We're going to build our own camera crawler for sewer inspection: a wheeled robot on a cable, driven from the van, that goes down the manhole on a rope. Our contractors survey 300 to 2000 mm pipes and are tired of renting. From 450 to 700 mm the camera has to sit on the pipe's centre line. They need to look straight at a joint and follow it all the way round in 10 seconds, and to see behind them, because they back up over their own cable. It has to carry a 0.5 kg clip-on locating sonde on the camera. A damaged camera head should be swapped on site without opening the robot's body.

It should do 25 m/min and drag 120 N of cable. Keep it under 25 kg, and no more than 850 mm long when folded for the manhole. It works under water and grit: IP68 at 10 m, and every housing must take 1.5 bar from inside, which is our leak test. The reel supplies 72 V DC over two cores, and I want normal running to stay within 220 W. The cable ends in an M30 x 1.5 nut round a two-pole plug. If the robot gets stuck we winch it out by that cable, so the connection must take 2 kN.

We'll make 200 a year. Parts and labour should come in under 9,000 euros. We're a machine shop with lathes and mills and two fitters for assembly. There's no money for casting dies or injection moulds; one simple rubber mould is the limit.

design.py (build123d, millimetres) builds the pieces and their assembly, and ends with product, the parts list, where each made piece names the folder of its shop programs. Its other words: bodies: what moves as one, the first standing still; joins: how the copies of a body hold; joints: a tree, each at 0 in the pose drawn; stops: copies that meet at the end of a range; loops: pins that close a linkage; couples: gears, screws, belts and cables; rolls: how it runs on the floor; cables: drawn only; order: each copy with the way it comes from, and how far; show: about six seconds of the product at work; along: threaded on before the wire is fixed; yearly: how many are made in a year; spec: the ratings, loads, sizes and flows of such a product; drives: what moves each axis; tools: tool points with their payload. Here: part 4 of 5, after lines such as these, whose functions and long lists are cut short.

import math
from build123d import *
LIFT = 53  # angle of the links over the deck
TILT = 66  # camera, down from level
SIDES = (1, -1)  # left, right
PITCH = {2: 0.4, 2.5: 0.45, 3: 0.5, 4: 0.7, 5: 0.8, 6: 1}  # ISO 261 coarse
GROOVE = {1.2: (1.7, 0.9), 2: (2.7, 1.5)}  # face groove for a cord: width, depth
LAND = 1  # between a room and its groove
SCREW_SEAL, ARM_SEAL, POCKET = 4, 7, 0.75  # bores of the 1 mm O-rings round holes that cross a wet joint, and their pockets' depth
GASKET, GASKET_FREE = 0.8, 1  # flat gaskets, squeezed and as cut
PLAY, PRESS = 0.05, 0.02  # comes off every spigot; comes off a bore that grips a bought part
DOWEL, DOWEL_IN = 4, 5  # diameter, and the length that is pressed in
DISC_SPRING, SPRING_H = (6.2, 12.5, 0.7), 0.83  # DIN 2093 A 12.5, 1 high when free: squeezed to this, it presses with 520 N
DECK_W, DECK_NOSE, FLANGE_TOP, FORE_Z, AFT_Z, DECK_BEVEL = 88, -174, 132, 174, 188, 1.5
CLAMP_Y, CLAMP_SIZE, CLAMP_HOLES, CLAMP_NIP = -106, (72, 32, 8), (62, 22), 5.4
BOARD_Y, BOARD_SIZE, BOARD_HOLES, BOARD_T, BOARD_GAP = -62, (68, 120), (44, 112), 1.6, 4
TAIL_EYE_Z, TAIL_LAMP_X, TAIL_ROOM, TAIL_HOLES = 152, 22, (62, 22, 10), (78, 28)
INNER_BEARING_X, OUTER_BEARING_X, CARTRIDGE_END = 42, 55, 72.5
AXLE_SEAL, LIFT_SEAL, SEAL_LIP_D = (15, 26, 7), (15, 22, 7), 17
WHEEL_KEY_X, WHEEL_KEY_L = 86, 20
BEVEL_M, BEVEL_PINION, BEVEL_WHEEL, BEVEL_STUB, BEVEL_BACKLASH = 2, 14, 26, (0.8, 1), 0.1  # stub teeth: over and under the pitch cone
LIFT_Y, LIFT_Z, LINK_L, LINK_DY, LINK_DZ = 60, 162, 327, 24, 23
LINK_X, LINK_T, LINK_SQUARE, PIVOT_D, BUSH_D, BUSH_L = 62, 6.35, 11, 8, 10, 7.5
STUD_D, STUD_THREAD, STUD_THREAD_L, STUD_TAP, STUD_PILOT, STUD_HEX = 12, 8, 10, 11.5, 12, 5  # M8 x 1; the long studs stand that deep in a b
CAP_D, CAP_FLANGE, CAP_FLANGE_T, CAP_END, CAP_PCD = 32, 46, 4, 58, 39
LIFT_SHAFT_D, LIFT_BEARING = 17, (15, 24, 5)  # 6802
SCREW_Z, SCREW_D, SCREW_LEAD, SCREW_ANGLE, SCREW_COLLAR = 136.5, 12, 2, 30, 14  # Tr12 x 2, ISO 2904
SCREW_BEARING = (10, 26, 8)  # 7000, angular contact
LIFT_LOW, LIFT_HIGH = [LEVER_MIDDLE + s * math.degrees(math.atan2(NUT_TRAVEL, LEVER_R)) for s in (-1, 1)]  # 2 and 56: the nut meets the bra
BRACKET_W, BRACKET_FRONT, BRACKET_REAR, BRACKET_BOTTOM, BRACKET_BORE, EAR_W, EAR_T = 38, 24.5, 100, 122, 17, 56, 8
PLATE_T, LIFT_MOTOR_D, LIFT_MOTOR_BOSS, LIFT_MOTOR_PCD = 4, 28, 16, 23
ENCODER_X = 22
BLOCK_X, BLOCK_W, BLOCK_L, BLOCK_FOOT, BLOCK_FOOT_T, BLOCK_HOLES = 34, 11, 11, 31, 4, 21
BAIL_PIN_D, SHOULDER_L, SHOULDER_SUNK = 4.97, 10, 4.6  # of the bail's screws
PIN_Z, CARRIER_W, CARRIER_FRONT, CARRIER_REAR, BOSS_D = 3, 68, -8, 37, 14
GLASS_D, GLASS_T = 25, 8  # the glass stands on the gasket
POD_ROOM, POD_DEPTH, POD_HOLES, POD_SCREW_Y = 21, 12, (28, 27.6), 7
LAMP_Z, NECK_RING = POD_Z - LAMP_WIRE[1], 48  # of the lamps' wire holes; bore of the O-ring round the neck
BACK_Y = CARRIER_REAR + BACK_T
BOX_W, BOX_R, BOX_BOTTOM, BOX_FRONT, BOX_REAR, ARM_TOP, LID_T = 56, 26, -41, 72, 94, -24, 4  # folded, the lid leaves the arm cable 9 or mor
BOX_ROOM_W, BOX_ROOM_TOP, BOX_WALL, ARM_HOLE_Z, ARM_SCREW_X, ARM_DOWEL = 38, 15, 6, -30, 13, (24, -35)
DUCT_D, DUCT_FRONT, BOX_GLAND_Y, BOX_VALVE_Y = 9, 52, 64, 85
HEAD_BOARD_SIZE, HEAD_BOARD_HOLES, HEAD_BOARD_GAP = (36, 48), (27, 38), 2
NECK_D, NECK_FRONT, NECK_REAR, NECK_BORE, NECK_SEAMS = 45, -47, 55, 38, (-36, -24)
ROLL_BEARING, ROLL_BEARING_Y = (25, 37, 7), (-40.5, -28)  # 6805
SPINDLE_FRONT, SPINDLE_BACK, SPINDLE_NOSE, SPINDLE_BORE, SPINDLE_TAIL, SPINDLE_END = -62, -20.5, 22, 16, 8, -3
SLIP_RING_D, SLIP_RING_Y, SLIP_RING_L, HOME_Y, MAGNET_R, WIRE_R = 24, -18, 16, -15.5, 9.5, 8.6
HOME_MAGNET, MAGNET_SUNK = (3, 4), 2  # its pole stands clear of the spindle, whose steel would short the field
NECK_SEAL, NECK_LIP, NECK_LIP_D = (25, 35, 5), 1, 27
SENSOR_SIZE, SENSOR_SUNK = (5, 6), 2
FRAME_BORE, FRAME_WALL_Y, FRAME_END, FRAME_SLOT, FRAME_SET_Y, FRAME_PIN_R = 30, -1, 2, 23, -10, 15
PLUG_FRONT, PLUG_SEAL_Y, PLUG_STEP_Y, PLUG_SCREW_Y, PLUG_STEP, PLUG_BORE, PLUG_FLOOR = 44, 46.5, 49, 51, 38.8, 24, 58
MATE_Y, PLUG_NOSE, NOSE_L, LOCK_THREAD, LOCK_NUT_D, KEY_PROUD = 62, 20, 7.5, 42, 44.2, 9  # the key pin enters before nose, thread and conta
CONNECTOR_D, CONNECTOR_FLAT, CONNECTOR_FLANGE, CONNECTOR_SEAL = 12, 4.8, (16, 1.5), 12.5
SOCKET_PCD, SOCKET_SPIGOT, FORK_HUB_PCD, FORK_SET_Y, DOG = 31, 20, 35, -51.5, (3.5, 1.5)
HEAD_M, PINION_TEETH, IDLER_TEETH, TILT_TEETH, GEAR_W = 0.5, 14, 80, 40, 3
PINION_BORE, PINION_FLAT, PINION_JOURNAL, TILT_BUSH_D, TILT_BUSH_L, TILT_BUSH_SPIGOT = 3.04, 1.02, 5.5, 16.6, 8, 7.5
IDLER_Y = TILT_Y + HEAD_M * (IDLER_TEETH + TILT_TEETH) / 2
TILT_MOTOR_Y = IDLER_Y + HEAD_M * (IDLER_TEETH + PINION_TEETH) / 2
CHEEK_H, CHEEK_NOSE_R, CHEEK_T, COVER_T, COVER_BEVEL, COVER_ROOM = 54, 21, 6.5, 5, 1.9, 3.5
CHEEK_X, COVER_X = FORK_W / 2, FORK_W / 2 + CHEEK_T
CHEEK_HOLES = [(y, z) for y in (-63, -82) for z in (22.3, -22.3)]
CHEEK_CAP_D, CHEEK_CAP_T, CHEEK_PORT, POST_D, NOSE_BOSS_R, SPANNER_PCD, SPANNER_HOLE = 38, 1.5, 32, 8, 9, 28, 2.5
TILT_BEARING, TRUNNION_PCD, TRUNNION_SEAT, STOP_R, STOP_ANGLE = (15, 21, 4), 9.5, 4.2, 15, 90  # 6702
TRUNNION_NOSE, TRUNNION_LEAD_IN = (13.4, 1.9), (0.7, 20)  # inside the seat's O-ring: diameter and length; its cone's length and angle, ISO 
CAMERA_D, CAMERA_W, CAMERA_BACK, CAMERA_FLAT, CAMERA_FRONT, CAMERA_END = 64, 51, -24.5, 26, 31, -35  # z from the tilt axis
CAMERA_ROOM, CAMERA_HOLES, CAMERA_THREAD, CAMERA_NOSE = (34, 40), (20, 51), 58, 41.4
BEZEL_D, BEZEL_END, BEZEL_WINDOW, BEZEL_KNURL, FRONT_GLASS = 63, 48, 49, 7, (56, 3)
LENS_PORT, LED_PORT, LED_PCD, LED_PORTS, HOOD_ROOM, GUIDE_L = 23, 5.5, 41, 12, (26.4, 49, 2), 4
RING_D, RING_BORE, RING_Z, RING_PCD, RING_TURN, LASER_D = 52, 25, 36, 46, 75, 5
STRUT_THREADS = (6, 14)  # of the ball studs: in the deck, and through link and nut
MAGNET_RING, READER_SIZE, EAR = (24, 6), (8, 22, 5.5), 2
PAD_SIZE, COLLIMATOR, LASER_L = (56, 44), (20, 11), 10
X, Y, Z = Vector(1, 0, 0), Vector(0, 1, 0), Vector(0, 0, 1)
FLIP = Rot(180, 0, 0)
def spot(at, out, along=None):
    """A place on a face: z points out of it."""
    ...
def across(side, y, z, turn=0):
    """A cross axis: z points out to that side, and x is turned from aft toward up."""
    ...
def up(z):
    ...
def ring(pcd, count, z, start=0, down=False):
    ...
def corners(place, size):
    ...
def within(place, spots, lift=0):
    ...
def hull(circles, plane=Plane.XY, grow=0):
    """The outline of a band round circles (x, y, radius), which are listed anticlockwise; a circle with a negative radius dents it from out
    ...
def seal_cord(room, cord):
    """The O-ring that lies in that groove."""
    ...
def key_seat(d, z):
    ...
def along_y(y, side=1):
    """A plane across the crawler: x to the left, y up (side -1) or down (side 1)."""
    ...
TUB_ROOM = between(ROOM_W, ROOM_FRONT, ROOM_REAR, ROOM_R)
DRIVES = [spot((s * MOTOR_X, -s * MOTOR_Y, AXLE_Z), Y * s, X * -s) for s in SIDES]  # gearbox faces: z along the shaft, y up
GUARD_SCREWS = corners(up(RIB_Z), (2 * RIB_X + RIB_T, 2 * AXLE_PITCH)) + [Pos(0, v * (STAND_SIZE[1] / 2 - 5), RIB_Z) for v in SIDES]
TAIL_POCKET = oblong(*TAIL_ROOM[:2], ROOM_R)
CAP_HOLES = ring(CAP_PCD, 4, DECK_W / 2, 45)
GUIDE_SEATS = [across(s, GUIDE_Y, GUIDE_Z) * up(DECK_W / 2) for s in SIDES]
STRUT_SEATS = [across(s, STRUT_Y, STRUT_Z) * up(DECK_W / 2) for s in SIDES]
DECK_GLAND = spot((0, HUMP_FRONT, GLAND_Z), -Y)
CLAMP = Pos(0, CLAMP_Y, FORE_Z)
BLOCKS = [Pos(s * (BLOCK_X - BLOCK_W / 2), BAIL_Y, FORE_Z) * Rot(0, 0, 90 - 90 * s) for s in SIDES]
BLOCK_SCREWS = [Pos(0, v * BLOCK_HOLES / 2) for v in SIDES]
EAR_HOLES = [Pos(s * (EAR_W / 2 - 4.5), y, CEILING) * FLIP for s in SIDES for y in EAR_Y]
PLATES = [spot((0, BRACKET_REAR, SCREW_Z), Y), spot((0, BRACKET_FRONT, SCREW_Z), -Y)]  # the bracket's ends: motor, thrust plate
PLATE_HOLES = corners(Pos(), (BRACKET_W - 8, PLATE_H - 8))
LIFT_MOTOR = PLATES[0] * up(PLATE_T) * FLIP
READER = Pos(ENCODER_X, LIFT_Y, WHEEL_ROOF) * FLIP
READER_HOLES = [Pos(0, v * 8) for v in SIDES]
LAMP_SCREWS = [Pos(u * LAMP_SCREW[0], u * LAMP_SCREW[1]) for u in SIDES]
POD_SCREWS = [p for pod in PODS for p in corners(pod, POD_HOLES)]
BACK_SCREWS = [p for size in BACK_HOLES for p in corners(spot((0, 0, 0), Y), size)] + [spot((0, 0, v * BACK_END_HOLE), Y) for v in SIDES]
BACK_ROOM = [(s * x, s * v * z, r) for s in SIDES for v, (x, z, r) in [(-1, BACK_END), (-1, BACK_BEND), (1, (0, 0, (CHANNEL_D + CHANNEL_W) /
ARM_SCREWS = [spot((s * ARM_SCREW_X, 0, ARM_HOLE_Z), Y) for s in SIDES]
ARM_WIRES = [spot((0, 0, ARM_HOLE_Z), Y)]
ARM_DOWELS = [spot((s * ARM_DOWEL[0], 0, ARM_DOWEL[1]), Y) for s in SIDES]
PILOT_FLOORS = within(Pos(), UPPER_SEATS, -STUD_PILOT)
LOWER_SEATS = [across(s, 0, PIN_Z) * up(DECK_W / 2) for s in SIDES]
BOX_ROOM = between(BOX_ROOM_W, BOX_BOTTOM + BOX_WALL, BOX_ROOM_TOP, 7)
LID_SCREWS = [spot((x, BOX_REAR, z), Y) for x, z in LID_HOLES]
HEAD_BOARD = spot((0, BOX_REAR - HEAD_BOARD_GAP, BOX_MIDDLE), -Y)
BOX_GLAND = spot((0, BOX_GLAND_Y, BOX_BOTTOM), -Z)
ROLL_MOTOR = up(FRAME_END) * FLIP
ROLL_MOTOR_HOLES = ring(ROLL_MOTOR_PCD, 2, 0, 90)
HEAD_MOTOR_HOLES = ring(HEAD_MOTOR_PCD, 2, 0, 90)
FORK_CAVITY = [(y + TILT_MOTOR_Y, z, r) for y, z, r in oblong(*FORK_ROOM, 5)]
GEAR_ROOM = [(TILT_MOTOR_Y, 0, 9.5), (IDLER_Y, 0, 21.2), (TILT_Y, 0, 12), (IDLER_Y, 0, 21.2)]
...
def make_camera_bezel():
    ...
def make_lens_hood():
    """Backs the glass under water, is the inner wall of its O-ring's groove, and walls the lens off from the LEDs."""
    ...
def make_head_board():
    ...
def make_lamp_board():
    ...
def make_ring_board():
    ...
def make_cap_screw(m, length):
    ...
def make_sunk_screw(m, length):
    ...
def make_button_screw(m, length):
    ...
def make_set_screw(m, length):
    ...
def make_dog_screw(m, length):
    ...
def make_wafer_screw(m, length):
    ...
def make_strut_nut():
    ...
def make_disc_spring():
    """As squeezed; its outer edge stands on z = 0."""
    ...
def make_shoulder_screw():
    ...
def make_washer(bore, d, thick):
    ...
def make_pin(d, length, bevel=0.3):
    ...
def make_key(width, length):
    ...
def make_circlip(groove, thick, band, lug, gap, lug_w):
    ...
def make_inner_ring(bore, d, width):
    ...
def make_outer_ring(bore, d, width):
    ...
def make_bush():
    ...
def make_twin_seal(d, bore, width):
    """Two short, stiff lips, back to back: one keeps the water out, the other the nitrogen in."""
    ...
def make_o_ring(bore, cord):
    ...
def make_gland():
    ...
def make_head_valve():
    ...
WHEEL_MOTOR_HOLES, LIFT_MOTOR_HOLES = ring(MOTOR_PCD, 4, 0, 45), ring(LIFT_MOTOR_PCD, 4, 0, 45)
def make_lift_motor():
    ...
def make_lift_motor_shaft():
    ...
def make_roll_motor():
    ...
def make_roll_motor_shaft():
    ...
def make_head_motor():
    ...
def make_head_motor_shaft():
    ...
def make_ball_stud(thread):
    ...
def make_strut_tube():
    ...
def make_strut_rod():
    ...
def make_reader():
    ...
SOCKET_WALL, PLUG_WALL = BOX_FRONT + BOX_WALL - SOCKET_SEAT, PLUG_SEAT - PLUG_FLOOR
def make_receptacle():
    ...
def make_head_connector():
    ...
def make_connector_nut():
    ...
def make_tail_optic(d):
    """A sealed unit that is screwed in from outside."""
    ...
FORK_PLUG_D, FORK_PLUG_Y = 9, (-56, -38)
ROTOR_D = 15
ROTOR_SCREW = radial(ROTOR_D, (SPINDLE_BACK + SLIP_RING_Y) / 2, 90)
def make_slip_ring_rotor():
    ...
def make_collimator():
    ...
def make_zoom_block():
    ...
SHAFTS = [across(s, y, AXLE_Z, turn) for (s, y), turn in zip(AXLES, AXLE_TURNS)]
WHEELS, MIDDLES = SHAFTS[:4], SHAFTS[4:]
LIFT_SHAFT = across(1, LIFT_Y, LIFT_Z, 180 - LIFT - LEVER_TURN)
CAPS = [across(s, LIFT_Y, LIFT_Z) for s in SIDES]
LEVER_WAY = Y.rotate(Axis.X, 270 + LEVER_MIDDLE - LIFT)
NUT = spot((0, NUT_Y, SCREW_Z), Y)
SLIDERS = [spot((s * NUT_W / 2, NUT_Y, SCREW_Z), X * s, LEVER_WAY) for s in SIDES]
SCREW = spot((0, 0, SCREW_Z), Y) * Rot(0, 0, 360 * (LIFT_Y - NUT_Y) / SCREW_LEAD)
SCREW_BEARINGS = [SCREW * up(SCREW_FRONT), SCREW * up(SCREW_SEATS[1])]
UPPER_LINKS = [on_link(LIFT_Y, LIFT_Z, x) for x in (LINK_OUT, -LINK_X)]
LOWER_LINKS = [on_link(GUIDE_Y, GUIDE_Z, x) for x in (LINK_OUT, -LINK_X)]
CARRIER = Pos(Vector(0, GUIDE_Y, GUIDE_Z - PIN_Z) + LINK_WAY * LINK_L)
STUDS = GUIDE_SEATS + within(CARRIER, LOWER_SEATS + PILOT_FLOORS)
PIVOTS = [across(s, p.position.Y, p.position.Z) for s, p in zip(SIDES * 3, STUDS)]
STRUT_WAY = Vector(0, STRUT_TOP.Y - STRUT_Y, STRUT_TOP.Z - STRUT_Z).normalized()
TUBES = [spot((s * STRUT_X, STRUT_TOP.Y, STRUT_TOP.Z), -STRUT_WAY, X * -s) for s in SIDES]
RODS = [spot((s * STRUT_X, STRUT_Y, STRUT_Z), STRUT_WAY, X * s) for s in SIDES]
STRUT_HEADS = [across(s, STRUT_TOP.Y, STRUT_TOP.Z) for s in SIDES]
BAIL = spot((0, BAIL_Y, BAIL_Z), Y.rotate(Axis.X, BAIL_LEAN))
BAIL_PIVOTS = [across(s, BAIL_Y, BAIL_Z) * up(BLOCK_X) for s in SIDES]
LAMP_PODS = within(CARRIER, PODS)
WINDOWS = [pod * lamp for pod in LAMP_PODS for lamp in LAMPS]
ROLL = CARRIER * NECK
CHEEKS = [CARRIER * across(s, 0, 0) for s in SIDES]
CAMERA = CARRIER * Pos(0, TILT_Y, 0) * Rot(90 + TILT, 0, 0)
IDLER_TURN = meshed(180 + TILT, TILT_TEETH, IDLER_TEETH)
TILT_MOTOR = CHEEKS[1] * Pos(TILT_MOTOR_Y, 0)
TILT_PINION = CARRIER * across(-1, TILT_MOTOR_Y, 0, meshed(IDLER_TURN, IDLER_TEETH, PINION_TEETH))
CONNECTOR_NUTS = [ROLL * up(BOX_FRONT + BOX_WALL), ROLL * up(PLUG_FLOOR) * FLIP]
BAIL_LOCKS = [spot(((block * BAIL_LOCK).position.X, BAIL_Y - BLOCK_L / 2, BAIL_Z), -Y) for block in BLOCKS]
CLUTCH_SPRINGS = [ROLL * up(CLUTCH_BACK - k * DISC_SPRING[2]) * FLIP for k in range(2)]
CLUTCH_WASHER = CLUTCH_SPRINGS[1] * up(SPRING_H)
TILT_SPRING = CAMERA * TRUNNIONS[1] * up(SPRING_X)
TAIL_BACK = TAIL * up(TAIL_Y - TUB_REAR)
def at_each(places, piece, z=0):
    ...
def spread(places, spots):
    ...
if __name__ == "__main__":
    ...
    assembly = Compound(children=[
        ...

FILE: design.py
        *at_each([TAIL_BACK * Pos(s * TAIL_LAMP_X, 0) for s in SIDES], make_tail_optic(12)),  # Rear lamp
        *at_each([DECK_GLAND, CARRIER * BOX_GLAND], make_gland()),  # Gland
        CLAMP * make_cable_clamp(),  # Cable clamp-1
        *at_each(corners(CLAMP, CLAMP_HOLES), make_cap_screw(3, 10), CLAMP_SIZE[2] - 3),  # Clamp screw
        *at_each(BLOCKS, make_bail_block()),  # Bail block
        *at_each(spread(BLOCKS, BLOCK_SCREWS), make_cap_screw(4, 10), BLOCK_FOOT_T),  # Bail block screw
        BAIL * make_bail(),  # Bail-1
        *at_each(BAIL_PIVOTS, make_washer(5.3, 10, 0.5)),  # Bail wave washer
        *at_each(BAIL_PIVOTS, make_shoulder_screw(), -SHOULDER_SUNK),  # Bail screw
        *at_each(BAIL_LOCKS, make_set_screw(3, 3), 3 + (BAIL_PIN_D - BLOCK_L) / 2),  # Bail set screw
        LIFT_SHAFT * make_lift_shaft(),  # Lift shaft-1
        LIFT_SHAFT * key_seat(LIFT_SHAFT_D, LEVER_KEY[0]) * make_key(5, LEVER_KEY[1]),  # Lever key-1
        LIFT_SHAFT * make_lift_lever(),  # Lift lever-1
        LIFT_SHAFT * LEVER_SCREW[0] * up(-0.5) * make_set_screw(4, 5),  # Lever set screw-1
        LIFT_SHAFT * up(ENCODER_X - MAGNET_RING[1] / 2) * make_washer(LIFT_SHAFT_D + 0.05, *MAGNET_RING),  # Encoder ring-1
        *at_each(CAPS, make_inner_ring(*LIFT_BEARING), DECK_W / 2),  # Lift bearing inner ring
        *at_each(CAPS, make_outer_ring(*LIFT_BEARING), DECK_W / 2),  # Lift bearing outer ring
        *at_each(CAPS, make_lift_cap()),  # Lift cap
        *at_each(CAPS, make_o_ring(29.5, 1.5), 40),  # Lift cap O-ring
        *at_each(CAPS, make_twin_seal(*LIFT_SEAL), CAP_LIP + 0.2),  # Lift seal
        *at_each(spread(CAPS, CAP_HOLES), make_cap_screw(3, 10), CAP_FLANGE_T),  # Lift cap screw
        make_screw_bracket(),  # Screw bracket-1
        *at_each(EAR_HOLES, make_cap_screw(4, 14), EAR_T),  # Screw bracket screw
        SCREW * make_lift_screw(),  # Lift screw-1
        *at_each(SCREW_BEARINGS, make_inner_ring(*SCREW_BEARING)),  # Screw bearing inner ring
        *at_each(SCREW_BEARINGS, make_outer_ring(*SCREW_BEARING)),  # Screw bearing outer ring
        SCREW * SCREW_SET[0] * up(-0.5) * make_set_screw(4, 4),  # Coupling set screw-1
        NUT * make_lift_nut(),  # Lift nut-1
        *at_each(SLIDERS, make_lever_slider(), PLAY),  # Lever slider
        PLATES[0] * make_motor_plate(),  # Motor plate-1
        PLATES[1] * make_thrust_plate(),  # Thrust plate-1
        *at_each(spread(PLATES, PLATE_HOLES), make_button_screw(3, 10), PLATE_T),  # Motor plate screw
        LIFT_MOTOR * make_lift_motor(),  # Lift motor-1
        SCREW * up(BRACKET_REAR + PLATE_T) * FLIP * make_lift_motor_shaft(),  # Lift motor shaft-1
        *at_each(within(LIFT_MOTOR, LIFT_MOTOR_HOLES), make_sunk_screw(2.5, 8), PLATE_T),  # Lift motor screw
        READER * make_reader(),  # Encoder reader-1
        *at_each(within(READER, READER_HOLES), make_cap_screw(2, 6), EAR),  # Reader screw
        *at_each(UPPER_LINKS, make_upper_link()),  # Upper link
        *at_each(CAPS, make_washer(5.3, 15, 1.2), LINK_OUT),  # Link washer
        *at_each(CAPS, make_button_screw(5, 10), LINK_OUT + 1.2),  # Link screw
        *at_each(LOWER_LINKS, make_lower_link()),  # Lower link
        *at_each(STUDS[:4], make_short_stud()),  # Short stud
        *at_each(STUDS[4:], make_long_stud()),  # Long stud
        *at_each(spread(PIVOTS, [up(LINK_X) * FLIP]), make_bush()),  # Pivot bush
        *at_each(PIVOTS, make_circlip(7.6, 0.8, 1.5, 3.2, 1.8, 2.4), LINK_X + BUSH_L - 0.8),  # Pivot circlip
        *at_each(STRUT_SEATS, make_ball_stud(STRUT_THREADS[0])),  # Gas spring foot
        *at_each(spread(STRUT_HEADS, [up(LINK_X) * FLIP]), make_ball_stud(STRUT_THREADS[1])),  # Gas spring head
        *at_each(STRUT_HEADS, make_strut_nut(), LINK_OUT),  # Gas spring nut
        *at_each(TUBES, make_strut_tube()),  # Gas spring tube
        *at_each(RODS, make_strut_rod()),  # Gas spring rod
        CARRIER * make_carrier(),  # Carrier-1
        *at_each(LAMP_PODS, make_lamp_board(), -POD_DEPTH),  # Lamp board
        *at_each(spread(LAMP_PODS, LAMP_SCREWS), make_cap_screw(2.5, 6), BOARD_T - POD_DEPTH),  # Lamp board screw
        *at_each(WINDOWS, make_collimator(), BOARD_T - POD_DEPTH),  # Collimator
        *at_each(LAMP_PODS, make_lamp_gasket(), (GASKET - GASKET_FREE) / 2),  # Lamp gasket
        *at_each(LAMP_PODS, make_lamp_bezel(), GASKET),  # Lamp bezel
        *at_each(WINDOWS, make_pin(GLASS_D, GLASS_T, 0.2), GASKET),  # Lamp glass
        CARRIER * Location(along_y(CARRIER_REAR)) * seal_cord(BACK_ROOM, 1.2),  # Back seal-1
        ROLL * up(CARRIER_REAR + 0.6 - GROOVE[1.2][1]) * make_o_ring(NECK_RING, 1.2),  # Back O-ring-1
        CARRIER * make_back_plate(),  # Back plate-1
        *at_each(within(CARRIER, at_y(POD_SCREW_Y, POD_SCREWS)), make_cap_screw(3, 20)),  # Pod screw
        *at_each(within(CARRIER, at_y(BACK_Y, BACK_SCREWS)), make_sunk_screw(3, 10)),  # Back plate screw
        *at_each(within(CARRIER, at_y(CARRIER_REAR, ARM_DOWELS)), make_pin(DOWEL, 4 * DOWEL_IN), -2 * DOWEL_IN),  # Housing dowel
        CARRIER * make_socket_housing(),  # Socket housing-1
        *at_each(within(CARRIER, at_y(BOX_FRONT + BOX_WALL, ARM_SCREWS)), make_cap_screw(4, 50)),  # Housing screw
        *at_each(within(CARRIER, ARM_POCKETS), make_o_ring(ARM_SEAL, 1), -POCKET / 2),  # Arm O-ring
        CARRIER * at_y(CARRIER_REAR, ARM_WIRES)[0] * make_washer(5, 5.95, DUCT_FRONT - CARRIER_REAR),  # Arm sleeve-1
        ROLL * make_camera_socket(),  # Camera socket-1
        *at_each(within(ROLL, SOCKET_SCREWS) + spread(CHEEKS, [POST_SEAL]), make_o_ring(SCREW_SEAL, 1), -POCKET / 2),  # Screw O-ring
        *at_each([ROLL * up(BOX_FRONT + 3.2), ROLL * up(MATE_Y + 3.8)], make_o_ring(17.5, 1.5)),  # Socket O-ring
        *at_each(within(ROLL, ring(SOCKET_PCD, 4, BOX_FRONT + BOX_WALL, 45)), make_cap_screw(3, 10)),  # Socket screw
        ROLL * KEY_PIN * up(-KEY_PROUD) * make_pin(3, KEY_PROUD + DOWEL_IN),  # Key pin-1
        ROLL * up(SOCKET_SEAT) * FLIP * make_receptacle(),  # Camera receptacle-1
        *at_each([ROLL * up(SOCKET_SEAT + POCKET / 2), ROLL * up(PLUG_SEAT - POCKET / 2)], make_o_ring(CONNECTOR_SEAL, 1)),  # Connector O-ring
        *at_each(CONNECTOR_NUTS, make_connector_nut()),  # Connector nut
        CARRIER * spot((0, BOX_REAR, 0), Y) * Rot(0, 0, 180) * seal_cord(BOX_ROOM, 1.2),  # Lid seal-1
        CARRIER * make_socket_lid(),  # Socket lid-1
        *at_each(within(CARRIER, LID_SCREWS), make_sunk_screw(2.5, 10), LID_T),  # Lid screw
        CARRIER * HEAD_BOARD * make_head_board(),  # Head board-1
        *at_each(corners(CARRIER * HEAD_BOARD, HEAD_BOARD_HOLES), make_cap_screw(2, 4), BOARD_T),  # Head board screw
        ROLL * make_neck(),  # Neck-1
        ROLL * up(NECK_FRONT + NECK_LIP) * make_twin_seal(*NECK_SEAL),  # Neck seal-1
        *at_each(within(ROLL, NECK_SCREWS), make_sunk_screw(2.5, 6)),  # Neck screw
        ROLL * make_camera_plug(),  # Camera plug-1
        ROLL * up(PLUG_SEAL_Y) * make_o_ring(35.5, 1.5),  # Plug O-ring-1
        ROLL * FRAME_PIN * up(-3) * make_pin(3, 8),  # Frame pin-1
        ROLL * up(PLUG_SEAT) * make_head_connector(),  # Camera connector-1
        ROLL * HEAD_PORT * up(-PORT_SINK) * make_head_valve(),  # Head valve-1
        ROLL * make_lock_nut(),  # Lock nut-1
        ROLL * make_roll_frame(),  # Roll frame-1
        ROLL * SENSOR * up(-SENSOR_SUNK) * make_pin(*SENSOR_SIZE),  # Pressure sensor-1
        *at_each([ROLL * up(y) for y in ROLL_BEARING_Y], make_outer_ring(*ROLL_BEARING)),  # Roll bearing outer ring
        *at_each([ROLL * up(y) for y in ROLL_BEARING_Y], make_inner_ring(*ROLL_BEARING)),  # Roll bearing inner ring
        ROLL * make_spindle(),  # Spindle-1
        ROLL * make_clutch_shaft(),  # Clutch shaft-1
        ROLL * make_clutch_plate(),  # Clutch plate-1
        *at_each(CLUTCH_SPRINGS + [TILT_SPRING], make_disc_spring()),  # Clutch spring
        CLUTCH_WASHER * make_washer(3.2, 9, 0.8),  # Clutch washer-1
        CLUTCH_WASHER * up(0.8) * make_cap_screw(3, 8),  # Roll clutch screw-1
        ROLL * up(SPINDLE_FRONT + 2.5) * make_o_ring(19.5, 1.5),  # Spindle O-ring-1
        ROLL * up(FORK_PLUG_Y[0]) * make_pin(FORK_PLUG_D, FORK_PLUG_Y[1] - FORK_PLUG_Y[0], 1),  # Fork plug-1
        ROLL * MAGNET * up(-MAGNET_SUNK) * make_pin(*HOME_MAGNET, 0.15),  # Home magnet-1
        ROLL * HOME_SWITCH[0] * up(-6.6) * make_pin(4, 6),  # Home switch-1
        ROLL * make_slip_ring_rotor(),  # Slip ring rotor-1
        ROLL * ROTOR_SCREW[0] * up(-0.5) * make_set_screw(2, 3),  # Rotor set screw-1
        ROLL * up(SLIP_RING_Y) * make_washer(ROTOR_D + 0.1, SLIP_RING_D, SLIP_RING_L),  # Slip ring stator-1
        ROLL * SLIP_RING_SCREW[0] * up(-1) * make_set_screw(3, 6),  # Stator set screw-1
        ROLL * ROLL_MOTOR * make_roll_motor(),  # Roll motor-1
        ROLL * ROLL_MOTOR * make_roll_motor_shaft(),  # Roll motor shaft-1
        *at_each(within(ROLL * ROLL_MOTOR, ROLL_MOTOR_HOLES), make_sunk_screw(2.5, 6), FRAME_END - FRAME_WALL_Y),  # Roll motor screw
        TILT_MOTOR * up(TILT_MOTOR_X) * make_head_motor(),  # Head motor-1
        TILT_PINION * up(TILT_MOTOR_X) * make_head_motor_shaft(),  # Head motor shaft-1
        TILT_MOTOR * make_pinion_bush(),  # Pinion bush-1
        TILT_PINION * make_pinion(),  # Pinion-1
        *at_each(within(TILT_MOTOR, HEAD_MOTOR_HOLES), make_sunk_screw(2, 18), COVER_X),  # Tilt motor screw
        ROLL * make_fork_hub(),  # Fork hub-1
        *at_each(within(ROLL, FORK_HUB_SCREWS), make_sunk_screw(3, 12)),  # Fork hub screw
        *at_each(within(ROLL, DOGS), make_dog_screw(5, 10), 10 - DOG[1]),  # Fork set screw
        CARRIER * make_fork_base(),  # Fork base-1
        *at_each(CHEEKS, seal_cord(FORK_CAVITY, 1.2), CHEEK_X),  # Fork seal
        *at_each(CHEEKS, make_cheek()),  # Cheek
        *at_each(spread(CHEEKS, [up(COVER_X) * FLIP]), seal_cord(GEAR_ROOM, 1.2)),  # Cover seal
        *at_each(CHEEKS, make_cheek_cover()),  # Cheek cover
        *at_each(spread(CHEEKS, [Pos(y, z) for y, z in CHEEK_HOLES]), make_cap_screw(2.5, 16), COVER_X + COVER_T - 2.5),  # Cheek screw
        *at_each(spread(CHEEKS, [Pos(IDLER_Y, 0)]), make_o_ring(CHEEK_PORT, 1), COVER_X + COVER_T - 0.25),  # Cheek cap O-ring
        *at_each(spread(CHEEKS, [Pos(IDLER_Y, 0)]), make_cheek_cap()),  # Cheek cap
        *at_each(spread(CHEEKS, [Pos(IDLER_Y, 0)]), make_button_screw(3, 8), CHEEK_CAP_TOP),  # Cheek cap screw

        CARRIER * across(-1, IDLER_Y, 0, IDLER_TURN) * make_idler(),  # Idler-1
        *at_each(within(CAMERA, TRUNNIONS), make_o_ring(15, 1.5), COVER_X - TILT_BEARING[2] - 0.9),  # Trunnion O-ring
        *at_each(within(CAMERA, TRUNNIONS), make_outer_ring(*TILT_BEARING), COVER_X - TILT_BEARING[2]),  # Tilt bearing outer ring
        *at_each(within(CAMERA, TRUNNIONS), make_inner_ring(*TILT_BEARING), COVER_X - TILT_BEARING[2]),  # Tilt bearing inner ring
        *at_each(within(CAMERA, TRUNNIONS), make_o_ring(13.2, 1), (TRUNNION_X + TRUNNION_LEAD_IN[0] + TRUNNION_STEP) / 2),  # Seat O-ring
        CHEEKS[0] * Pos(TILT_MOTOR_Y, 0, CHEEK_X) * make_washer(5.5, TILT_BUSH_SPIGOT - PLAY, CHEEK_T),  # Cheek sleeve-1
        CAMERA * TRUNNIONS[0] * make_wire_trumpet(),  # Wire trumpet-1
        CAMERA * TRUNNIONS[0] * make_wire_trunnion(),  # Wire trunnion-1
        CAMERA * TRUNNIONS[1] * make_gear_trunnion(),  # Gear trunnion-1
        CAMERA * TRUNNIONS[1] * make_tilt_gear(),  # Tilt gear-1
        TILT_SPRING * up(SPRING_H) * make_wafer_screw(3, 10),  # Tilt clutch screw-1
        *at_each(spread(within(CAMERA, TRUNNIONS), ring(TRUNNION_PCD, 3, TRUNNION_SCREW_X)), make_cap_screw(2, 10)),  # Trunnion screw
        CAMERA * make_camera_housing(),  # Camera housing-1
        *at_each(within(CAMERA, STOP_PINS), make_pin(3, 6), -4),  # Stop pin
        CAMERA * up(CAMERA_BACK) * FLIP * seal_cord(CAMERA_CAVITY, 1.2),  # Camera seal-1
        CAMERA * make_rear_cap(),  # Rear cap-1
        *at_each(within(CAMERA, CAMERA_SCREWS), make_cap_screw(2.5, 8), 2.5),  # Rear cap screw
        CAMERA * up(CAMERA_BACK) * make_zoom_block(),  # Zoom block-1
        *at_each(within(CAMERA, ZOOM_SCREWS), make_cap_screw(2, 6), EAR),  # Zoom block screw
        CAMERA * up(RING_Z) * make_ring_board(),  # Ring board-1
        CAMERA * make_lens_hood(),  # Lens hood-1
        *at_each(within(CAMERA, GUIDES), make_pin(LED_PORT - PLAY, GUIDE_L, 0.1)),  # Light guide
        *at_each(within(CAMERA, RING_SCREWS), make_cap_screw(2, 8), HOOD_TOP - HOOD_SINK),  # Ring board screw
        *at_each(within(CAMERA, LASERS), make_pin(LASER_D, LASER_L), RING_Z - 6),  # Laser
        CAMERA * up((CAMERA_NOSE + FRONT_GLASS_Z) / 2) * make_o_ring(52, 2),  # Bezel O-ring-1
        CAMERA * up(FRONT_GLASS_Z) * make_pin(*FRONT_GLASS, 0.2),  # Front glass-1
        CAMERA * make_camera_bezel(),  # Camera bezel-1
    ])


# ================================================================ product
def copies(piece, count=1, lot=0):
    """The names of that many copies, from the start or from a later lot of the same count."""
    return [f"{piece}-{lot * count + k + 1}" for k in range(count)]


def nth(k, *pieces):
    return [f"{piece}-{k + 1}" for piece in pieces]


def thread(male, d, pitch, place, depth):
    return {"male": male, "d": d, "pitch": pitch, "from": place.position, "to": (place * up(-depth)).position}


def tapped(places, m, depth, pitch=None):
    return [thread(False, m, pitch or PITCH[m], place, depth) for place in places]


def made(material, finish, names, **more):
    return {name: {"folder": name.lower().replace(" ", "_"), "material": material, "finish": finish, **more} for name in names.split(", ")}


def bought(name, names, material=None, finish=None, grams=None, **more):
    given = {"bought": name, "material": material, "finish": finish, "grams": grams, **more}
    return {piece: {key: value for key, value in given.items() if value} for piece in names.split(", ")}


def cord_name(room, cord):
    length = hull(room, grow=LAND + GROOVE[cord][0] / 2).face().outer_wire().length
    return f"O-ring NBR, bore {length / math.pi - cord:.0f}, cord {cord}, laid in its groove"


ALLOY, BLUE, STEEL, BRIGHT = "aluminium 6061-T6", "#14679b anodised aluminium", "stainless steel 303", "stainless steel"
STRUT = "gas spring 6/15, stroke 90, length 245, 120 N, stainless, ball sockets"
WHEEL_DRIVE = "planetary gear motor 42 mm, 24 V, 75 W, 35:1, 100 rpm, 5 N m, encoder"
LIFT_DRIVE = "planetary gear motor 28 mm, 24 V, 15 W, 80 rpm, 1 N m"
ROLL_DRIVE = "planetary gear motor 22 mm, 12 V, 3 W, 8 rpm, 1.2 N m, encoder"
HEAD_DRIVE = "planetary gear motor 16 mm, 12 V, 2 W, 270:1, 0.6 N m, encoder"
THRUST_BEARING = "angular contact ball bearing 7000, 10 x 26 x 8, 30 degrees"
SLIP_RING = "through-bore slip ring 24 x 16, bore 8, 12 ways, 2 A"
LIFT_ENCODER = "absolute magnetic encoder ring 24 and reader, 5 V, PWM"
SCREWS = {
    "ISO4762 M2x4": "Head board screw", "ISO4762 M2x6": "Reader screw, Zoom block screw", "ISO4762 M2x8": "Ring board screw", "ISO4762 M2x10": "Trunnion screw",
    "ISO4762 M2.5x6": "Lamp board screw, Rear camera screw", "ISO4762 M2.5x8": "Rear cap screw", "ISO4762 M2.5x16": "Cheek screw",
    "ISO4762 M3x6": "Main board screw", "ISO4762 M3x8": "Cartridge screw, Roll clutch screw", "ISO4762 M3x10": "Clamp screw, Lift cap screw, Socket screw, Resistor screw", "ISO4762 M3x12": "Rim screw, Modem screw",
    "ISO4762 M3x25": "Tail screw, Converter screw", "ISO4762 M4x10": "Bail block screw", "ISO4762 M4x12": "Motor bracket screw", "ISO4762 M4x14": "Screw bracket screw",
    "ISO4762 M4x50": "Housing screw", "ISO4762 M5x14": "Tether screw", "ISO4762 M5x20": "Wheel screw", "ISO4762 M6x20": "Wheel bolt",
    "ISO10642 M2x18": "Tilt motor screw", "ISO10642 M2.5x6": "Neck screw, Roll motor screw", "ISO10642 M2.5x8": "Lift motor screw", "ISO10642 M2.5x10": "Lid screw",
    "ISO10642 M3x10": "Back plate screw", "ISO10642 M3x12": "Fork hub screw", "ISO10642 M3x16": "Wheel motor screw", "ISO7380 M3x6": "Guard screw", "ISO7380 M3x8": "Cheek cap screw", "ISO7380 M3x10": "Motor plate screw", "ISO7380 M5x10": "Link screw",
    "ISO4026 M2x3": "Rotor set screw", "ISO4026 M3x3": "Bail set screw", "ISO4026 M3x6": "Stator set screw", "ISO4026 M4x4": "Sprocket set screw, Coupling set screw", "ISO4026 M4x5": "Lever set screw", "ISO4026 M4x16": "Shoe set screw",
    "ISO2338 3x6": "Stop pin", "ISO2338 3x8": "Frame pin", "ISO2338 3x14": "Key pin", "ISO2338 4x10": "Bracket dowel", "ISO2338 4x20": "Housing dowel", "ISO2338 4x30": "Shoe dowel",
    "DIN137 M5": "Bail wave washer", "ISO7040 M6": "Gas spring nut",
}
O_RINGS = {"35.5x1.5": "Cartridge O-ring, Plug O-ring", "29.5x1.5": "Lift cap O-ring", "21.5x1.5": "Tether O-ring", "19.5x1.5": "Spindle O-ring", "17.5x1.5": "Socket O-ring",
           "15x1.5": "Trunnion O-ring", "13.2x1": "Seat O-ring", "12.5x1": "Connector O-ring", "7x1": "Arm O-ring", "4x1": "Screw O-ring", "32x1": "Cheek cap O-ring", "48x1.2": "Back O-ring", "52x2": "Bezel O-ring"}
CORDS = {"Body seal": (TUB_ROOM, 2), "Tail seal": (TAIL_POCKET, 1.2), "Back seal": (BACK_ROOM, 1.2), "Lid seal": (BOX_ROOM, 1.2), "Fork seal": (FORK_CAVITY, 1.2), "Cover seal": (GEAR_ROOM, 1.2), "Camera seal": (CAMERA_CAVITY, 1.2)}

PIECES = {
    **made(ALLOY, BLUE, "Tub, Tail block, Lift cap, Back plate, Socket housing, Socket lid, Fork base, Cheek, Cheek cover, Rear cap"),
    **made(ALLOY, BLUE, "Deck", threads=tapped(GUIDE_SEATS, STUD_THREAD, STUD_TAP, 1)),
    **made(ALLOY, BLUE, "Carrier", threads=tapped(PILOT_FLOORS + LOWER_SEATS, STUD_THREAD, STUD_TAP, 1)),
    **made(ALLOY, BLUE, "Camera housing", threads=[thread(True, CAMERA_THREAD, 1, up(CAMERA_NOSE), CAMERA_NOSE - CAMERA_FRONT - 2.2)]),
    **made(ALLOY, "aluminium", "Cable clamp, Wheel spacer, Wheel hub, Motor bracket, Screw bracket, Motor plate, Thrust plate, Roll frame"),
    **made(ALLOY, "black anodised aluminium", "Lens hood"),
    **made("aluminium 5052-H32", "aluminium", "Chain guard"),
    **made(STEEL, BRIGHT, "Tether socket, Bail block, Cartridge, Lamp bezel, Camera plug, Neck, Fork hub, Cheek cap, Wire trunnion"),
    **made("stainless steel 420", BRIGHT, "Wheel axle, Middle axle, Lift shaft, Spindle"),  # hardened and ground where the seals' lips run
    **made("stainless steel 420", "steel", "Gear trunnion"),
    **made("case-hardening steel 16MnCr5", "steel", "Pinion, Idler, Tilt gear, Bevel wheel, Bevel pinion"),
    **made(STEEL, BRIGHT, "Short stud, Long stud", threads=[thread(True, STUD_THREAD, 1, up(-2), STUD_THREAD_L - 2)]),
    **made(STEEL, BRIGHT, "Camera socket", threads=[thread(True, LOCK_THREAD, 1, up(MATE_Y + 7), 7)]),
    **made(STEEL, BRIGHT, "Lock nut", threads=[thread(False, LOCK_THREAD, 1, up(MATE_Y + 6.5), 8)]),
    **made(STEEL, BRIGHT, "Camera bezel", threads=[thread(False, CAMERA_THREAD, 1, up(CAMERA_NOSE - 0.15), CAMERA_NOSE - CAMERA_FRONT - 2.35)]),
    **made("stainless steel 304", BRIGHT, "Upper link, Lower link, Bail"),
    **made("steel C45", "blackened steel", "Sprocket, Twin sprocket, Lift lever"),
    **made("alloy steel 42CrMo4", "steel", "Lift screw, Lever slider"),
    **made("phosphor bronze", "bronze", "Lift nut, Pinion bush, Clutch shaft, Clutch plate"),
    **made("acetal (POM)", "white plastic", "Chain shoe, Wire trumpet"),
    **made("rubber NR", "black rubber", "Tyre"),
    **made("rubber NBR", "black rubber", "Lamp gasket"),
    **made("FR4", "green", "Main board, Head board, Power board"),
    **made("FR4", "white", "Lamp board, Ring board"),
    **{piece: entry for size, names in SCREWS.items() for piece, entry in bought(size, names, "stainless steel A2", BRIGHT).items()},
    **{piece: entry for size, names in O_RINGS.items() for piece, entry in bought(f"ORING {size}", names, "rubber NBR", "black rubber").items()},
    **{name: bought(cord_name(*groove), name, "rubber NBR", "black rubber")[name] for name, groove in CORDS.items()},
    **bought("BEARING 6002", "Axle bearing inner ring, Axle bearing outer ring"),
    **bought("BEARING 6802", "Lift bearing inner ring, Lift bearing outer ring"),
    **bought("BEARING 6901", "Centre bearing inner ring, Centre bearing outer ring"),
    **bought("BEARING 6803", "Pinion bearing inner ring, Pinion bearing outer ring"),
    **bought("sintered bronze bush 10 x 14 x 10", "Pilot bearing", "sintered bronze SINT-A50, oil-soaked", "bronze", 4.98),
    **bought(THRUST_BEARING, "Screw bearing inner ring", "bearing steel", "steel", 5.5),
    **bought(THRUST_BEARING, "Screw bearing outer ring", "bearing steel", "steel", 13.5),
    **bought("BEARING 6805", "Roll bearing inner ring, Roll bearing outer ring"),
    **bought("ball bearing 6702, 15 x 21 x 4", "Tilt bearing inner ring, Tilt bearing outer ring", "bearing steel", "steel", 1.7),
    **bought("rotary shaft seal 15 x 26 x 7, pressure type, 5 bar, two opposed lips, nbr", "Axle seal", "rubber", "black rubber", 5.5),
    **bought("rotary shaft seal 15 x 22 x 7, pressure type, 5 bar, two opposed lips, nbr", "Lift seal", "rubber", "black rubber", 3.5),
    **bought("rotary shaft seal 25 x 35 x 5, pressure type, 5 bar, two opposed lips, nbr", "Neck seal", "rubber", "black rubber", 5),
    **bought("flanged plain bush 8 x 10 x 7.5, flange 15, plastic", "Pivot bush", "filled pa6 with solid lubricant", "dark grey plastic", 0.45),
    **bought("shaft circlip DIN 471 8 x 0.8, groove 7.6 x 0.9, stainless", "Pivot circlip", "stainless spring steel 301", BRIGHT, 0.24, flexible=True),
    **{name: bought(f"parallel key DIN6885 A {w} x {w} x {length}, steel C45", name, "steel C45", "bright steel")[name]
       for name, w, length in [("Pinion key", 3, 16), ("Sprocket key", 4, SPROCKET_KEY[1]), ("Middle key", 4, MIDDLE_KEY[1]), ("Lever key", 5, LEVER_KEY[1])]},
    **bought(f"parallel key DIN6885 A 5 x 5 x {WHEEL_KEY_L}, stainless A4", "Wheel key", "stainless steel 316", BRIGHT),  # it lies outside the seals
    **bought("large washer ISO7093 M5, stainless", "Link washer", "stainless steel A2", BRIGHT, 1.5),
    **bought("shoulder screw 5 x 10, M4, stainless", "Bail screw", "stainless steel A2", BRIGHT, 4, threads=[thread(True, 4, 0.7, up(-1.5), 5)]),
    **bought("dog point set screw ISO4028 M5 x 10, stainless", "Fork set screw", "stainless steel A2", BRIGHT, 1, threads=[thread(True, 5, PITCH[5], Pos(), 10 - DOG[1])]),
    **bought("sealing screw M3 x 20, socket cap head with nbr ring, stainless", "Pod screw", "stainless steel A2", BRIGHT, 1.5, threads=[thread(True, 3, PITCH[3], Pos(), 20)]),
    **bought("wafer head screw M3 x 10, head 8 x 1.5, hexagon socket, stainless", "Tilt clutch screw", "stainless steel A2", BRIGHT, 1, threads=[thread(True, 3, PITCH[3], Pos(), 10)]),
    **bought("large washer ISO7093 M3, stainless", "Clutch washer", "stainless steel A2", BRIGHT, 0.35),
    **bought("disc spring DIN 2093 A, 12.5 x 6.2 x 0.7, 660 N", "Clutch spring", "spring steel 51CrV4", "phosphated, dark grey", 0.51, flexible=True),
    **bought("bearing shim ring 22 x 26 x 0.5, from a set of 0.1 to 0.8", "Bearing shim", "spring steel", "steel", 0.6),
    **bought("shim ring 12 x 15 x 0.5, from a set of 0.1 to 0.8", "Axle shim", "spring steel", "steel", 0.25),
    **bought("aluminium round spacer M3 x 3, plain, outside 6", "Board spacer", "aluminium", "aluminium", 0.16),
    **bought("drive chain ISO 606 05B, 8 mm pitch, 50 links, riveted endless, 6 kN, pre-stretched and greased", "Chain", "steel", "grey steel", 72),
    **bought(WHEEL_DRIVE, "Wheel motor", "steel and zinc", "steel", 760, threads=tapped(WHEEL_MOTOR_HOLES, 3, 7)),
    **bought(WHEEL_DRIVE, "Wheel motor shaft", "steel C45", "steel", 18),
    **bought(LIFT_DRIVE, "Lift motor", "steel and zinc", "steel", 195, threads=tapped(LIFT_MOTOR_HOLES, 2.5, 5)),
    **bought(LIFT_DRIVE, "Lift motor shaft", "steel C45", "steel", 5.6),
    **bought(ROLL_DRIVE, "Roll motor", "steel and zinc", "steel", 85, threads=tapped(ROLL_MOTOR_HOLES, 2.5, 4)),
    **bought(ROLL_DRIVE, "Roll motor shaft", "steel C45", "steel", 1.7),
    **bought(HEAD_DRIVE, "Head motor", "steel and zinc", "steel", 36, threads=tapped(HEAD_MOTOR_HOLES, 2, 4.5)),
    **bought(HEAD_DRIVE, "Head motor shaft", "steel C45", "steel", 0.8),
    **bought(STRUT, "Gas spring foot", "stainless steel 316", BRIGHT, 5, threads=[thread(True, 6, 1, Pos(), STRUT_THREADS[0])]),
    **bought(STRUT, "Gas spring head", "stainless steel 316", BRIGHT, 6.5, threads=[thread(True, 6, 1, Pos(), STRUT_THREADS[1])]),
    **bought(STRUT, "Gas spring tube", "stainless steel 316", BRIGHT, 66),
    **bought(STRUT, "Gas spring rod", "stainless steel 316", "chrome", 34),
    **bought(SLIP_RING, "Slip ring rotor", "acetal (POM)", "black plastic", 5, threads=tapped(ROTOR_SCREW, 2, 3.5)),
    **bought(SLIP_RING, "Slip ring stator", "aluminium", "black", 11),
    **bought(LIFT_ENCODER, "Encoder ring", "mild steel S235", "black", 9),
    **bought(LIFT_ENCODER, "Encoder reader", "PBT", "black plastic", 2),
    **bought("PVC cable sleeve 6 x 5, cut to length", "Arm sleeve", "PVC", "black plastic", 0.2),
    **bought("PVC cable sleeve 7.5 x 5.5, cut to length", "Cheek sleeve", "PVC", "black plastic", 0.15),
    **bought("MAGNET 3x4", "Home magnet"),
    **bought("Hall switch 4 x 6, potted, 3.3 V, omnipolar, 5 mT", "Home switch", "PBT", "black plastic", 0.3),
    **bought("absolute pressure sensor 5 x 6, potted, 4 bar, 3.3 V, analogue", "Pressure sensor", "stainless steel 316", BRIGHT, 0.5),
    **bought("DC-DC converter, quarter brick, 36 to 75 V in, surge 100 V for 100 ms, 24 V 500 W out, fused", "Power converter", "aluminium", "black", 72),
    **bought("thick-film resistor TO-247, 10 ohm, 100 W", "Brake resistor", "epoxy", "black plastic", 4),
    **bought("two-wire modem module with video encoder and 250 V line coupler, 24 V 3 W", "Modem", "aluminium", "aluminium", 40),
    **bought("thermal pad 56 x 44 x 4.5, 3 W/mK", "Thermal pad", "silicone", "grey rubber", 30),
    **bought("sealed bulkhead connector M16 x 1, keyed, 2 poles, 100 V 10 A", "Tether connector", "brass", "nickel", 18, threads=[thread(True, 16, 1, Pos(), 10)]),
    **bought("sealed bulkhead receptacle M12 x 1 with a flat, keyed, shielded, 17 poles, 2 A, potted, IP68 unmated", "Camera receptacle", "brass", "nickel", 8, threads=[thread(True, CONNECTOR_D, 1, Pos(), SOCKET_WALL + 3.5)]),
    **bought("sealed bulkhead plug M12 x 1 with a flat, keyed, shielded, 17 poles, 2 A, potted, IP68 unmated", "Camera connector", "brass", "nickel", 12, threads=[thread(True, CONNECTOR_D, 1, Pos(), PLUG_WALL + 3.5)]),
    **bought("panel nut M12 x 1, 14 across flats", "Connector nut", "brass", "nickel", 1.2, threads=[thread(False, CONNECTOR_D, 1, up(2.5), 2.5)]),
    **bought("in-line plug and socket, 9 mm round, keyed, 12 poles, 2 A", "Fork plug", "PBT", "black plastic", 2),
    **bought("brass cable gland M12 x 1.5, cable 3 to 6.5 mm, IP68", "Gland", "brass", "nickel-plated", 15, threads=[thread(True, 12, 1.5, Pos(), 6)]),
    **bought("fill valve M8 x 1 with cap and seal", "Fill valve", "brass", "nickel", 10, threads=[thread(True, 8, 1, Pos(), 6)]),
    **bought("miniature fill valve M3, with check ball, sealing cap and seal", "Head valve", "stainless steel 316", BRIGHT, 0.6, threads=[thread(True, 3, PITCH[3], Pos(), 6)]),
    **bought("sealed camera, 20 mm spigot with seal, two-hole flange, 12 V 1 W, IP68", "Rear camera", "stainless steel 316", "black", 24),
    **bought("sealed LED lamp M12 x 1, 12 V 1 W, IP68", "Rear lamp", "stainless steel 316", BRIGHT, 9, threads=[thread(True, 12, 1, Pos(), 14)]),
    **bought("10x zoom camera block, 12 V 2 W", "Zoom block", "zinc", "black plastic", 70),
    **bought("laser module 5 x 10, 650 nm, 3 V 1 mW", "Laser", "brass", "brass", 1),
    **bought("LED collimator 20 x 11, 45 degrees", "Collimator", "PC", "#fff3d6 plastic", 2.5),
    **bought("light guide rod 5.5 x 4, polished ends", "Light guide", "PMMA", "#fff3d6 plastic", 0.11),
    **bought("toughened glass disc 25 x 8", "Lamp glass", "glass", "clear", 9.8),
    **bought("toughened glass disc 56 x 3", "Front glass", "glass", "clear", 18.5),
}

HANDS = ("left", "right")
AXLE_NAMES = [f"{hand} {which}" for which in ("front wheel", "rear wheel", "drive") for hand in HANDS]
BODIES = {
    "frame": ["Tub-1"],
    **{AXLE_NAMES[k]: nth(k, "Wheel axle", "Sprocket key", "Sprocket", "Sprocket set screw", "Wheel key", "Wheel spacer", "Wheel hub", "Tyre", "Wheel bolt")
       + copies("Wheel screw", 3, k) + copies("Axle bearing inner ring", 2, k) for k in range(4)},
    **{f"{hand} drive": nth(k, "Middle axle", "Middle key", "Twin sprocket", "Bevel wheel", "Centre bearing inner ring") + copies("Axle shim", 2, k) + copies("Axle bearing inner ring", 2, k + 4)
       for k, hand in enumerate(HANDS)},
    **{f"{hand} motor": nth(k, "Wheel motor shaft", "Pinion key", "Bevel pinion", "Pinion bearing inner ring") for k, hand in enumerate(HANDS)},
    "bail": ["Bail-1"],
    "lift screw": nth(0, "Lift screw", "Coupling set screw", "Lift motor shaft") + copies("Screw bearing inner ring", 2),
    "lift nut": ["Lift nut-1"],
    **{f"{hand} slider": nth(k, "Lever slider") for k, hand in enumerate(HANDS)},
    "lift": nth(0, "Lift shaft", "Lever key", "Lift lever", "Lever set screw", "Encoder ring") + copies("Pivot bush", 2, 2)
    + [c for piece in ("Lift bearing inner ring", "Upper link", "Link washer", "Link screw", "Gas spring head", "Gas spring nut") for c in copies(piece, 2)],
    **{f"{hand} guide": nth(k, "Lower link", "Pivot bush") + nth(k + 2, "Pivot bush") for k, hand in enumerate(HANDS)},
    **{f"{hand} spring tube": nth(k, "Gas spring tube") for k, hand in enumerate(HANDS)},
    **{f"{hand} spring rod": nth(k, "Gas spring rod") for k, hand in enumerate(HANDS)},
    "carrier": nth(0, "Carrier", "Back seal", "Back O-ring", "Back plate", "Socket housing", "Camera socket", "Key pin", "Camera receptacle", "Lid seal", "Socket lid", "Head board", "Neck", "Neck seal", "Camera plug",
                   "Plug O-ring", "Frame pin", "Arm sleeve", "Camera connector", "Head valve", "Lock nut", "Roll frame", "Pressure sensor", "Home switch", "Slip ring stator", "Stator set screw", "Roll motor")
    + ["Gland-2", "Fill valve-2"] + copies("Short stud", 2, 1) + copies("Pivot circlip", 2, 1) + copies("Pivot circlip", 2, 2)
    + [c for piece, count in [("Long stud", 2), ("Lamp board", 2), ("Lamp board screw", 4), ("Collimator", 6), ("Lamp gasket", 2), ("Lamp bezel", 2), ("Lamp glass", 6), ("Pod screw", 8), ("Back plate screw", 10), ("Housing screw", 2),
                              ("Arm O-ring", 3), ("Screw O-ring", 4), ("Socket O-ring", 2), ("Socket screw", 4), ("Lid screw", 5), ("Head board screw", 4), ("Neck screw", 3), ("Roll bearing outer ring", 2), ("Roll motor screw", 2),
                              ("Housing dowel", 2), ("Connector O-ring", 2), ("Connector nut", 2)] for c in copies(piece, count)],
    "fork": nth(0, "Spindle", "Spindle O-ring", "Home magnet", "Slip ring rotor", "Rotor set screw", "Roll motor shaft", "Fork plug", "Fork hub", "Fork base", "Head motor", "Pinion bush", "Cheek sleeve")
    + nth(0, "Clutch shaft", "Clutch plate", "Clutch washer", "Roll clutch screw") + copies("Clutch spring", 2)  # a clutch turns with what it drives, until it slips
    + copies("Screw O-ring", 2, 2) + copies("Fork hub screw", 4) + copies("Cheek screw", 8)
    + [c for piece in ("Roll bearing inner ring", "Fork set screw", "Tilt motor screw", "Fork seal", "Cheek", "Cover seal", "Cheek cover", "Cheek cap O-ring", "Cheek cap", "Cheek cap screw", "Trunnion O-ring",
                       "Tilt bearing outer ring") for c in copies(piece, 2)],
    "tilt motor": nth(0, "Head motor shaft", "Pinion"),
    "idler": ["Idler-1"],
    "camera": nth(0, "Camera housing", "Wire trunnion", "Wire trumpet", "Gear trunnion", "Tilt gear", "Tilt clutch screw", "Camera seal", "Rear cap", "Zoom block", "Ring board", "Lens hood", "Bezel O-ring", "Front glass", "Camera bezel")
    + ["Clutch spring-3"] + copies("Light guide", len(GUIDES)) + copies("Trunnion screw", 6) + copies("Rear cap screw", 4) + [c for piece in ("Tilt bearing inner ring", "Seat O-ring", "Stop pin", "Zoom block screw", "Ring board screw", "Laser") for c in copies(piece, 2)],
}


def joined(how, first, second):
    return [[a, b, how] for a, b in zip(first, second * len(first))]


JOINS = [
    *[join for k, axle_name in enumerate(copies("Wheel axle", 4) + copies("Middle axle", 2)) for join in joined("press", copies("Axle bearing inner ring", 2, k), [axle_name])],
    *joined("glue", copies("Centre bearing inner ring", 2), copies("Middle axle", 2)),  # a slip fit; medium retaining compound keeps the ring from creeping
    *joined("press", copies("Axle seal", 6), copies("Cartridge", 6)),
    *joined("press", copies("Pilot bearing", 4) + copies("Centre bearing outer ring", 2), ["Tub-1"]),
    *joined("glue", copies("Bevel pinion", 2), copies("Wheel motor shaft", 2)),  # retaining compound, against fretting; the key drives
    *joined("press", copies("Pinion bearing inner ring", 2), copies("Bevel pinion", 2)),
    *joined("glue", copies("Pinion bearing outer ring", 2), copies("Motor bracket", 2)),
    *joined("press", copies("Bracket dowel", 6), ["Tub-1"] * 4 + ["Deck-1"] * 2),
    *joined("press", copies("Shoe dowel", 8), ["Tub-1"]),
    *joined("overmould", copies("Tyre", 4), copies("Wheel hub", 4)),
    *joined("press", copies("Lift bearing inner ring", 2), ["Lift shaft-1"]),
    *joined("press", copies("Lift seal", 2), copies("Lift cap", 2)),
    *joined("press", copies("Screw bearing inner ring", 2), ["Lift screw-1"]),
    ["Encoder ring-1", "Lift shaft-1", "glue"],
    ["Power board-1", "Power converter-1", "solder"],
    ["Thermal pad-1", "Deck-1", "glue"],  # self-adhesive
    *joined("press", copies("Pivot bush", 6), copies("Lower link", 2) * 2 + copies("Upper link", 2)),
    *joined("glue", copies("Collimator", 6), ["Lamp board-1"] * 3 + ["Lamp board-2"] * 3),
    *joined("glue", copies("Lamp glass", 6), ["Lamp bezel-1"] * 3 + ["Lamp bezel-2"] * 3),
    *joined("press", copies("Housing dowel", 2), ["Carrier-1"]),
    ["Key pin-1", "Camera socket-1", "press"],
    ["Frame pin-1", "Camera plug-1", "press"],
    ["Neck seal-1", "Neck-1", "press"],
    *joined("press", copies("Roll bearing inner ring", 2), ["Spindle-1"]),
    ["Home magnet-1", "Spindle-1", "glue"],
    ["Home switch-1", "Roll frame-1", "glue"],
    ["Pressure sensor-1", "Roll frame-1", "glue"],
    ["Pinion-1", "Head motor shaft-1", "glue"],
    *joined("press", copies("Tilt bearing outer ring", 2), copies("Cheek", 2)),
    *joined("press", copies("Stop pin", 2), ["Camera housing-1"]),
    *joined("glue", copies("Laser", 2), ["Camera housing-1"]),
    *joined("glue", copies("Light guide", len(GUIDES)), ["Lens hood-1"]),
    ["Arm sleeve-1", "Socket housing-1", "glue"],  # the sleeves stay open: wires can be drawn through them, and test gas passes
    ["Cheek sleeve-1", "Cheek-1", "glue"],
    ["Wire trumpet-1", "Wire trunnion-1", "press"],
    # Medium thread locker, on every screw; listed are the pivots, and the two screws that are set to their clutch's torque
    ["Roll clutch screw-1", "Clutch shaft-1", "glue"],
    ["Tilt clutch screw-1", "Gear trunnion-1", "glue"],
    *joined("glue", copies("Short stud", 4) + copies("Long stud", 2), ["Deck-1"] * 2 + ["Carrier-1"] * 4),
]


def hinge(name, on, place, axis, moves=None, **more):
    return {"name": name, "type": "hinge", "on": on, "moves": moves or name, "at": place.position, "axis": axis, **more}


BAIL_RANGE = [-18, 151]
JOINTS = [
    *[hinge(name, "frame", place * up(OUTER_BEARING_X), X) for name, place in zip(AXLE_NAMES, SHAFTS)],
    *[hinge(f"{hand} motor", "frame", place, Y) for hand, place in zip(HANDS, DRIVES)],
    hinge("bail", "frame", BAIL, X, range=BAIL_RANGE, holds_by=["Bail wave washer-1", "Bail-1"]),
    hinge("lift", "frame", LIFT_SHAFT, -X, range=[LIFT_LOW - LIFT, LIFT_HIGH - LIFT]),  # the controller halts 1 degree before each stop
    hinge("lift screw", "frame", SCREW * up(LIFT_Y), Y),
    {"name": "lift nut", "type": "slide", "on": "frame", "moves": "lift nut", "at": NUT.position, "axis": Y},
    *[{"name": f"{hand} slider", "type": "slide", "on": "lift", "moves": f"{hand} slider", "at": place.position, "axis": LEVER_WAY} for hand, place in zip(HANDS, SLIDERS)],
    hinge("carrier", "lift", CARRIER * Pos(0, LINK_DY, PIN_Z + LINK_DZ), X),
    *[hinge(f"{hand} guide", "frame", place * up(LINK_X), X) for hand, place in zip(HANDS, PIVOTS)],
    *[hinge(f"{hand} spring tube", "lift", place, X) for hand, place in zip(HANDS, TUBES)],
    *[{"name": f"{hand} spring rod", "type": "slide", "on": f"{hand} spring tube", "moves": f"{hand} spring rod", "at": place.position, "axis": STRUT_WAY} for hand, place in zip(HANDS, RODS)],
    hinge("head roll", "carrier", ROLL * up(ROLL_BEARING_Y[1]), Y, "fork"),
    hinge("tilt", "fork", CAMERA, X, "camera", range=[-90 - TILT, 90 - TILT]),
    hinge("idler", "fork", CHEEKS[1] * Pos(IDLER_Y, 0, GEAR_X), X),
    hinge("tilt motor", "fork", TILT_MOTOR * up(GEAR_X), X),
]
STOPS = [{"joint": "lift", "at": end - LIFT, "between": ["Lift nut-1", "Screw bracket-1"]} for end in (LIFT_LOW, LIFT_HIGH)]
LOOPS = [
    *[{"between": [f"{hand} slider", "lift nut"], "at": place.position, "axis": X} for hand, place in zip(HANDS, SLIDERS)],
    *[{"between": [f"{hand} guide", "carrier"], "at": (place * up(LINK_X)).position, "axis": X} for hand, place in zip(HANDS, PIVOTS[2:])],
    *[{"between": [f"{hand} spring rod", "frame"], "at": place.position, "axis": X} for hand, place in zip(HANDS, RODS)],
]
COUPLES = [
    *[{"follows": AXLE_NAMES[k], "drive": AXLE_NAMES[4 + k % 2], "between": nth(k, "Sprocket") + nth(k % 2, "Twin sprocket"), "belt": f"Chain-{k + 1}"} for k in range(4)],
    *[{"follows": f"{hand} motor", "drive": f"{hand} drive", "ratio": BEVEL_WHEEL / BEVEL_PINION, "between": nth(k, "Bevel pinion", "Bevel wheel")} for k, hand in enumerate(HANDS)],
    {"follows": "lift screw", "drive": "lift nut", "ratio": -360 / SCREW_LEAD, "between": ["Lift screw-1", "Lift nut-1"]},
    {"follows": "idler", "drive": "tilt", "ratio": -TILT_TEETH / IDLER_TEETH, "between": ["Idler-1", "Tilt gear-1"]},
    {"follows": "tilt motor", "drive": "idler", "ratio": -IDLER_TEETH / PINION_TEETH, "between": ["Pinion-1", "Idler-1"]},
]


# ---------------------------------------------------------------- order of assembly
def put(names, way, travel=40):
    return {"put": [names] if isinstance(names, str) else names, "from": way, "travel": travel}


def led(name, *path):
    return {"put": [name], "path": path}


def group(name, first, *steps):
    return {"group": name, "steps": [{"put": [first] if isinstance(first, str) else first}, *steps]}


def way(place, axis=Z):
    return (place * Pos(axis)).position - place.position


def bearing(name, k):
    return nth(k, f"{name} bearing inner ring", f"{name} bearing outer ring")


def axle_steps(k):
    """The axle is pushed through its sprocket, which already lies in its chain, into the third bearing."""
    out, wheel = way(SHAFTS[k]), k < 4
    return [
        group(f"cartridge {k + 1}", f"Cartridge-{k + 1}", put(nth(k, "Axle seal"), -out), put(nth(k, "Cartridge O-ring"), -out)),
        group(f"axle {k + 1}", f"Wheel axle-{k + 1}" if wheel else f"Middle axle-{k - 3}",
              put(bearing("Axle", 2 * k), -out, 55), put(bearing("Axle", 2 * k + 1), out, 50), put(f"@cartridge {k + 1}", out, 65), *([] if wheel else [put(f"Axle shim-{2 * k - 6}", -out, 50)]),
              put(f"Sprocket key-{k + 1}" if wheel else f"Middle key-{k - 3}", way(SHAFTS[k], X), 25)),
        put(f"@axle {k + 1}", out, 100), put(copies("Cartridge screw", 4, k), out, 50),
        *([put(nth(k, "Sprocket set screw"), Z)] if wheel else []),
    ]


def motor_steps(k):
    ahead, out = way(DRIVES[k]), X * SIDES[k]
    return [
        group(f"keyed motor {k + 1}", nth(k, "Wheel motor", "Wheel motor shaft"), put(nth(k, "Pinion key"), Z)),
        group(f"pinion {k + 1}", f"Bevel pinion-{k + 1}", put(bearing("Pinion", k), -ahead)),
        group(f"motor {k + 1}", f"Motor bracket-{k + 1}", put(f"@keyed motor {k + 1}", -ahead), put(copies("Wheel motor screw", 4, k), ahead),
              put(nth(k, "Bearing shim"), ahead), put(f"@pinion {k + 1}", ahead)),
        put(bearing("Centre", k), out, 60), put(f"@motor {k + 1}", Z, 70), put(copies("Motor bracket screw", 2, k), Z, 70),
    ]


def wheel_steps(k):
    out = way(WHEELS[k])
    return [
        group(f"wheel {k + 1}", f"Wheel hub-{k + 1}", {"put": nth(k, "Tyre"), "in_place": "poured"}, put(nth(k, "Wheel spacer"), -out), put(copies("Wheel screw", 3, k), out)),
        put(nth(k, "Wheel key"), way(WHEELS[k], X), 15), put(f"@wheel {k + 1}", out, 60), put(nth(k, "Wheel bolt"), out),
    ]


def both(step):
    """The steps for the left, then for the right."""
    return [s for k, side in enumerate(SIDES) for s in step(k, X * side)]


SIGHT = way(CAMERA)
ORDER = [
    {"put": ["Tub-1"]},
    put(copies("Bracket dowel", 4) + copies("Shoe dowel", 8), Z, 70), put(copies("Chain shoe", 4), Z, 60), put(copies("Shoe set screw", 4), Z, 60),
    *both(lambda k, out: [put(nth(k, "Pilot bearing") + nth(k + 2, "Pilot bearing"), out, 50), *motor_steps(k)]),
    *both(lambda k, out: [put(f"Axle shim-{2 * k + 1}", Z), led(f"Bevel wheel-{k + 1}", out * 5, Z * 70), put(nth(k, "Twin sprocket", "Sprocket") + nth(k + 2, "Sprocket"), Z, 60)]),
    *[{"put": [chain], "in_place": "threaded"} for chain in copies("Chain", 4)],
    *[step for k in range(6) for step in axle_steps(k)],
    put("Chain guard-1", Z), put(copies("Guard screw", len(GUARD_SCREWS)), Z),
    group("tether", "Tether socket-1", put("Tether O-ring-1", -Y), put("Tether connector-1", Y)),
    put("@tether", Y), put(copies("Tether screw", 4), Y, 90), put("Fill valve-1", Y), put("Body seal-1", Z),
    group("screw with bearing", "Lift screw-1", put(bearing("Screw", 1), Y)),
    group("screw", "Motor plate-1", put(nth(0, "Lift motor", "Lift motor shaft"), Y), put(copies("Lift motor screw", 4), -Y), put("@screw with bearing", -Y),
          put("Coupling set screw-1", way(SCREW, X))),
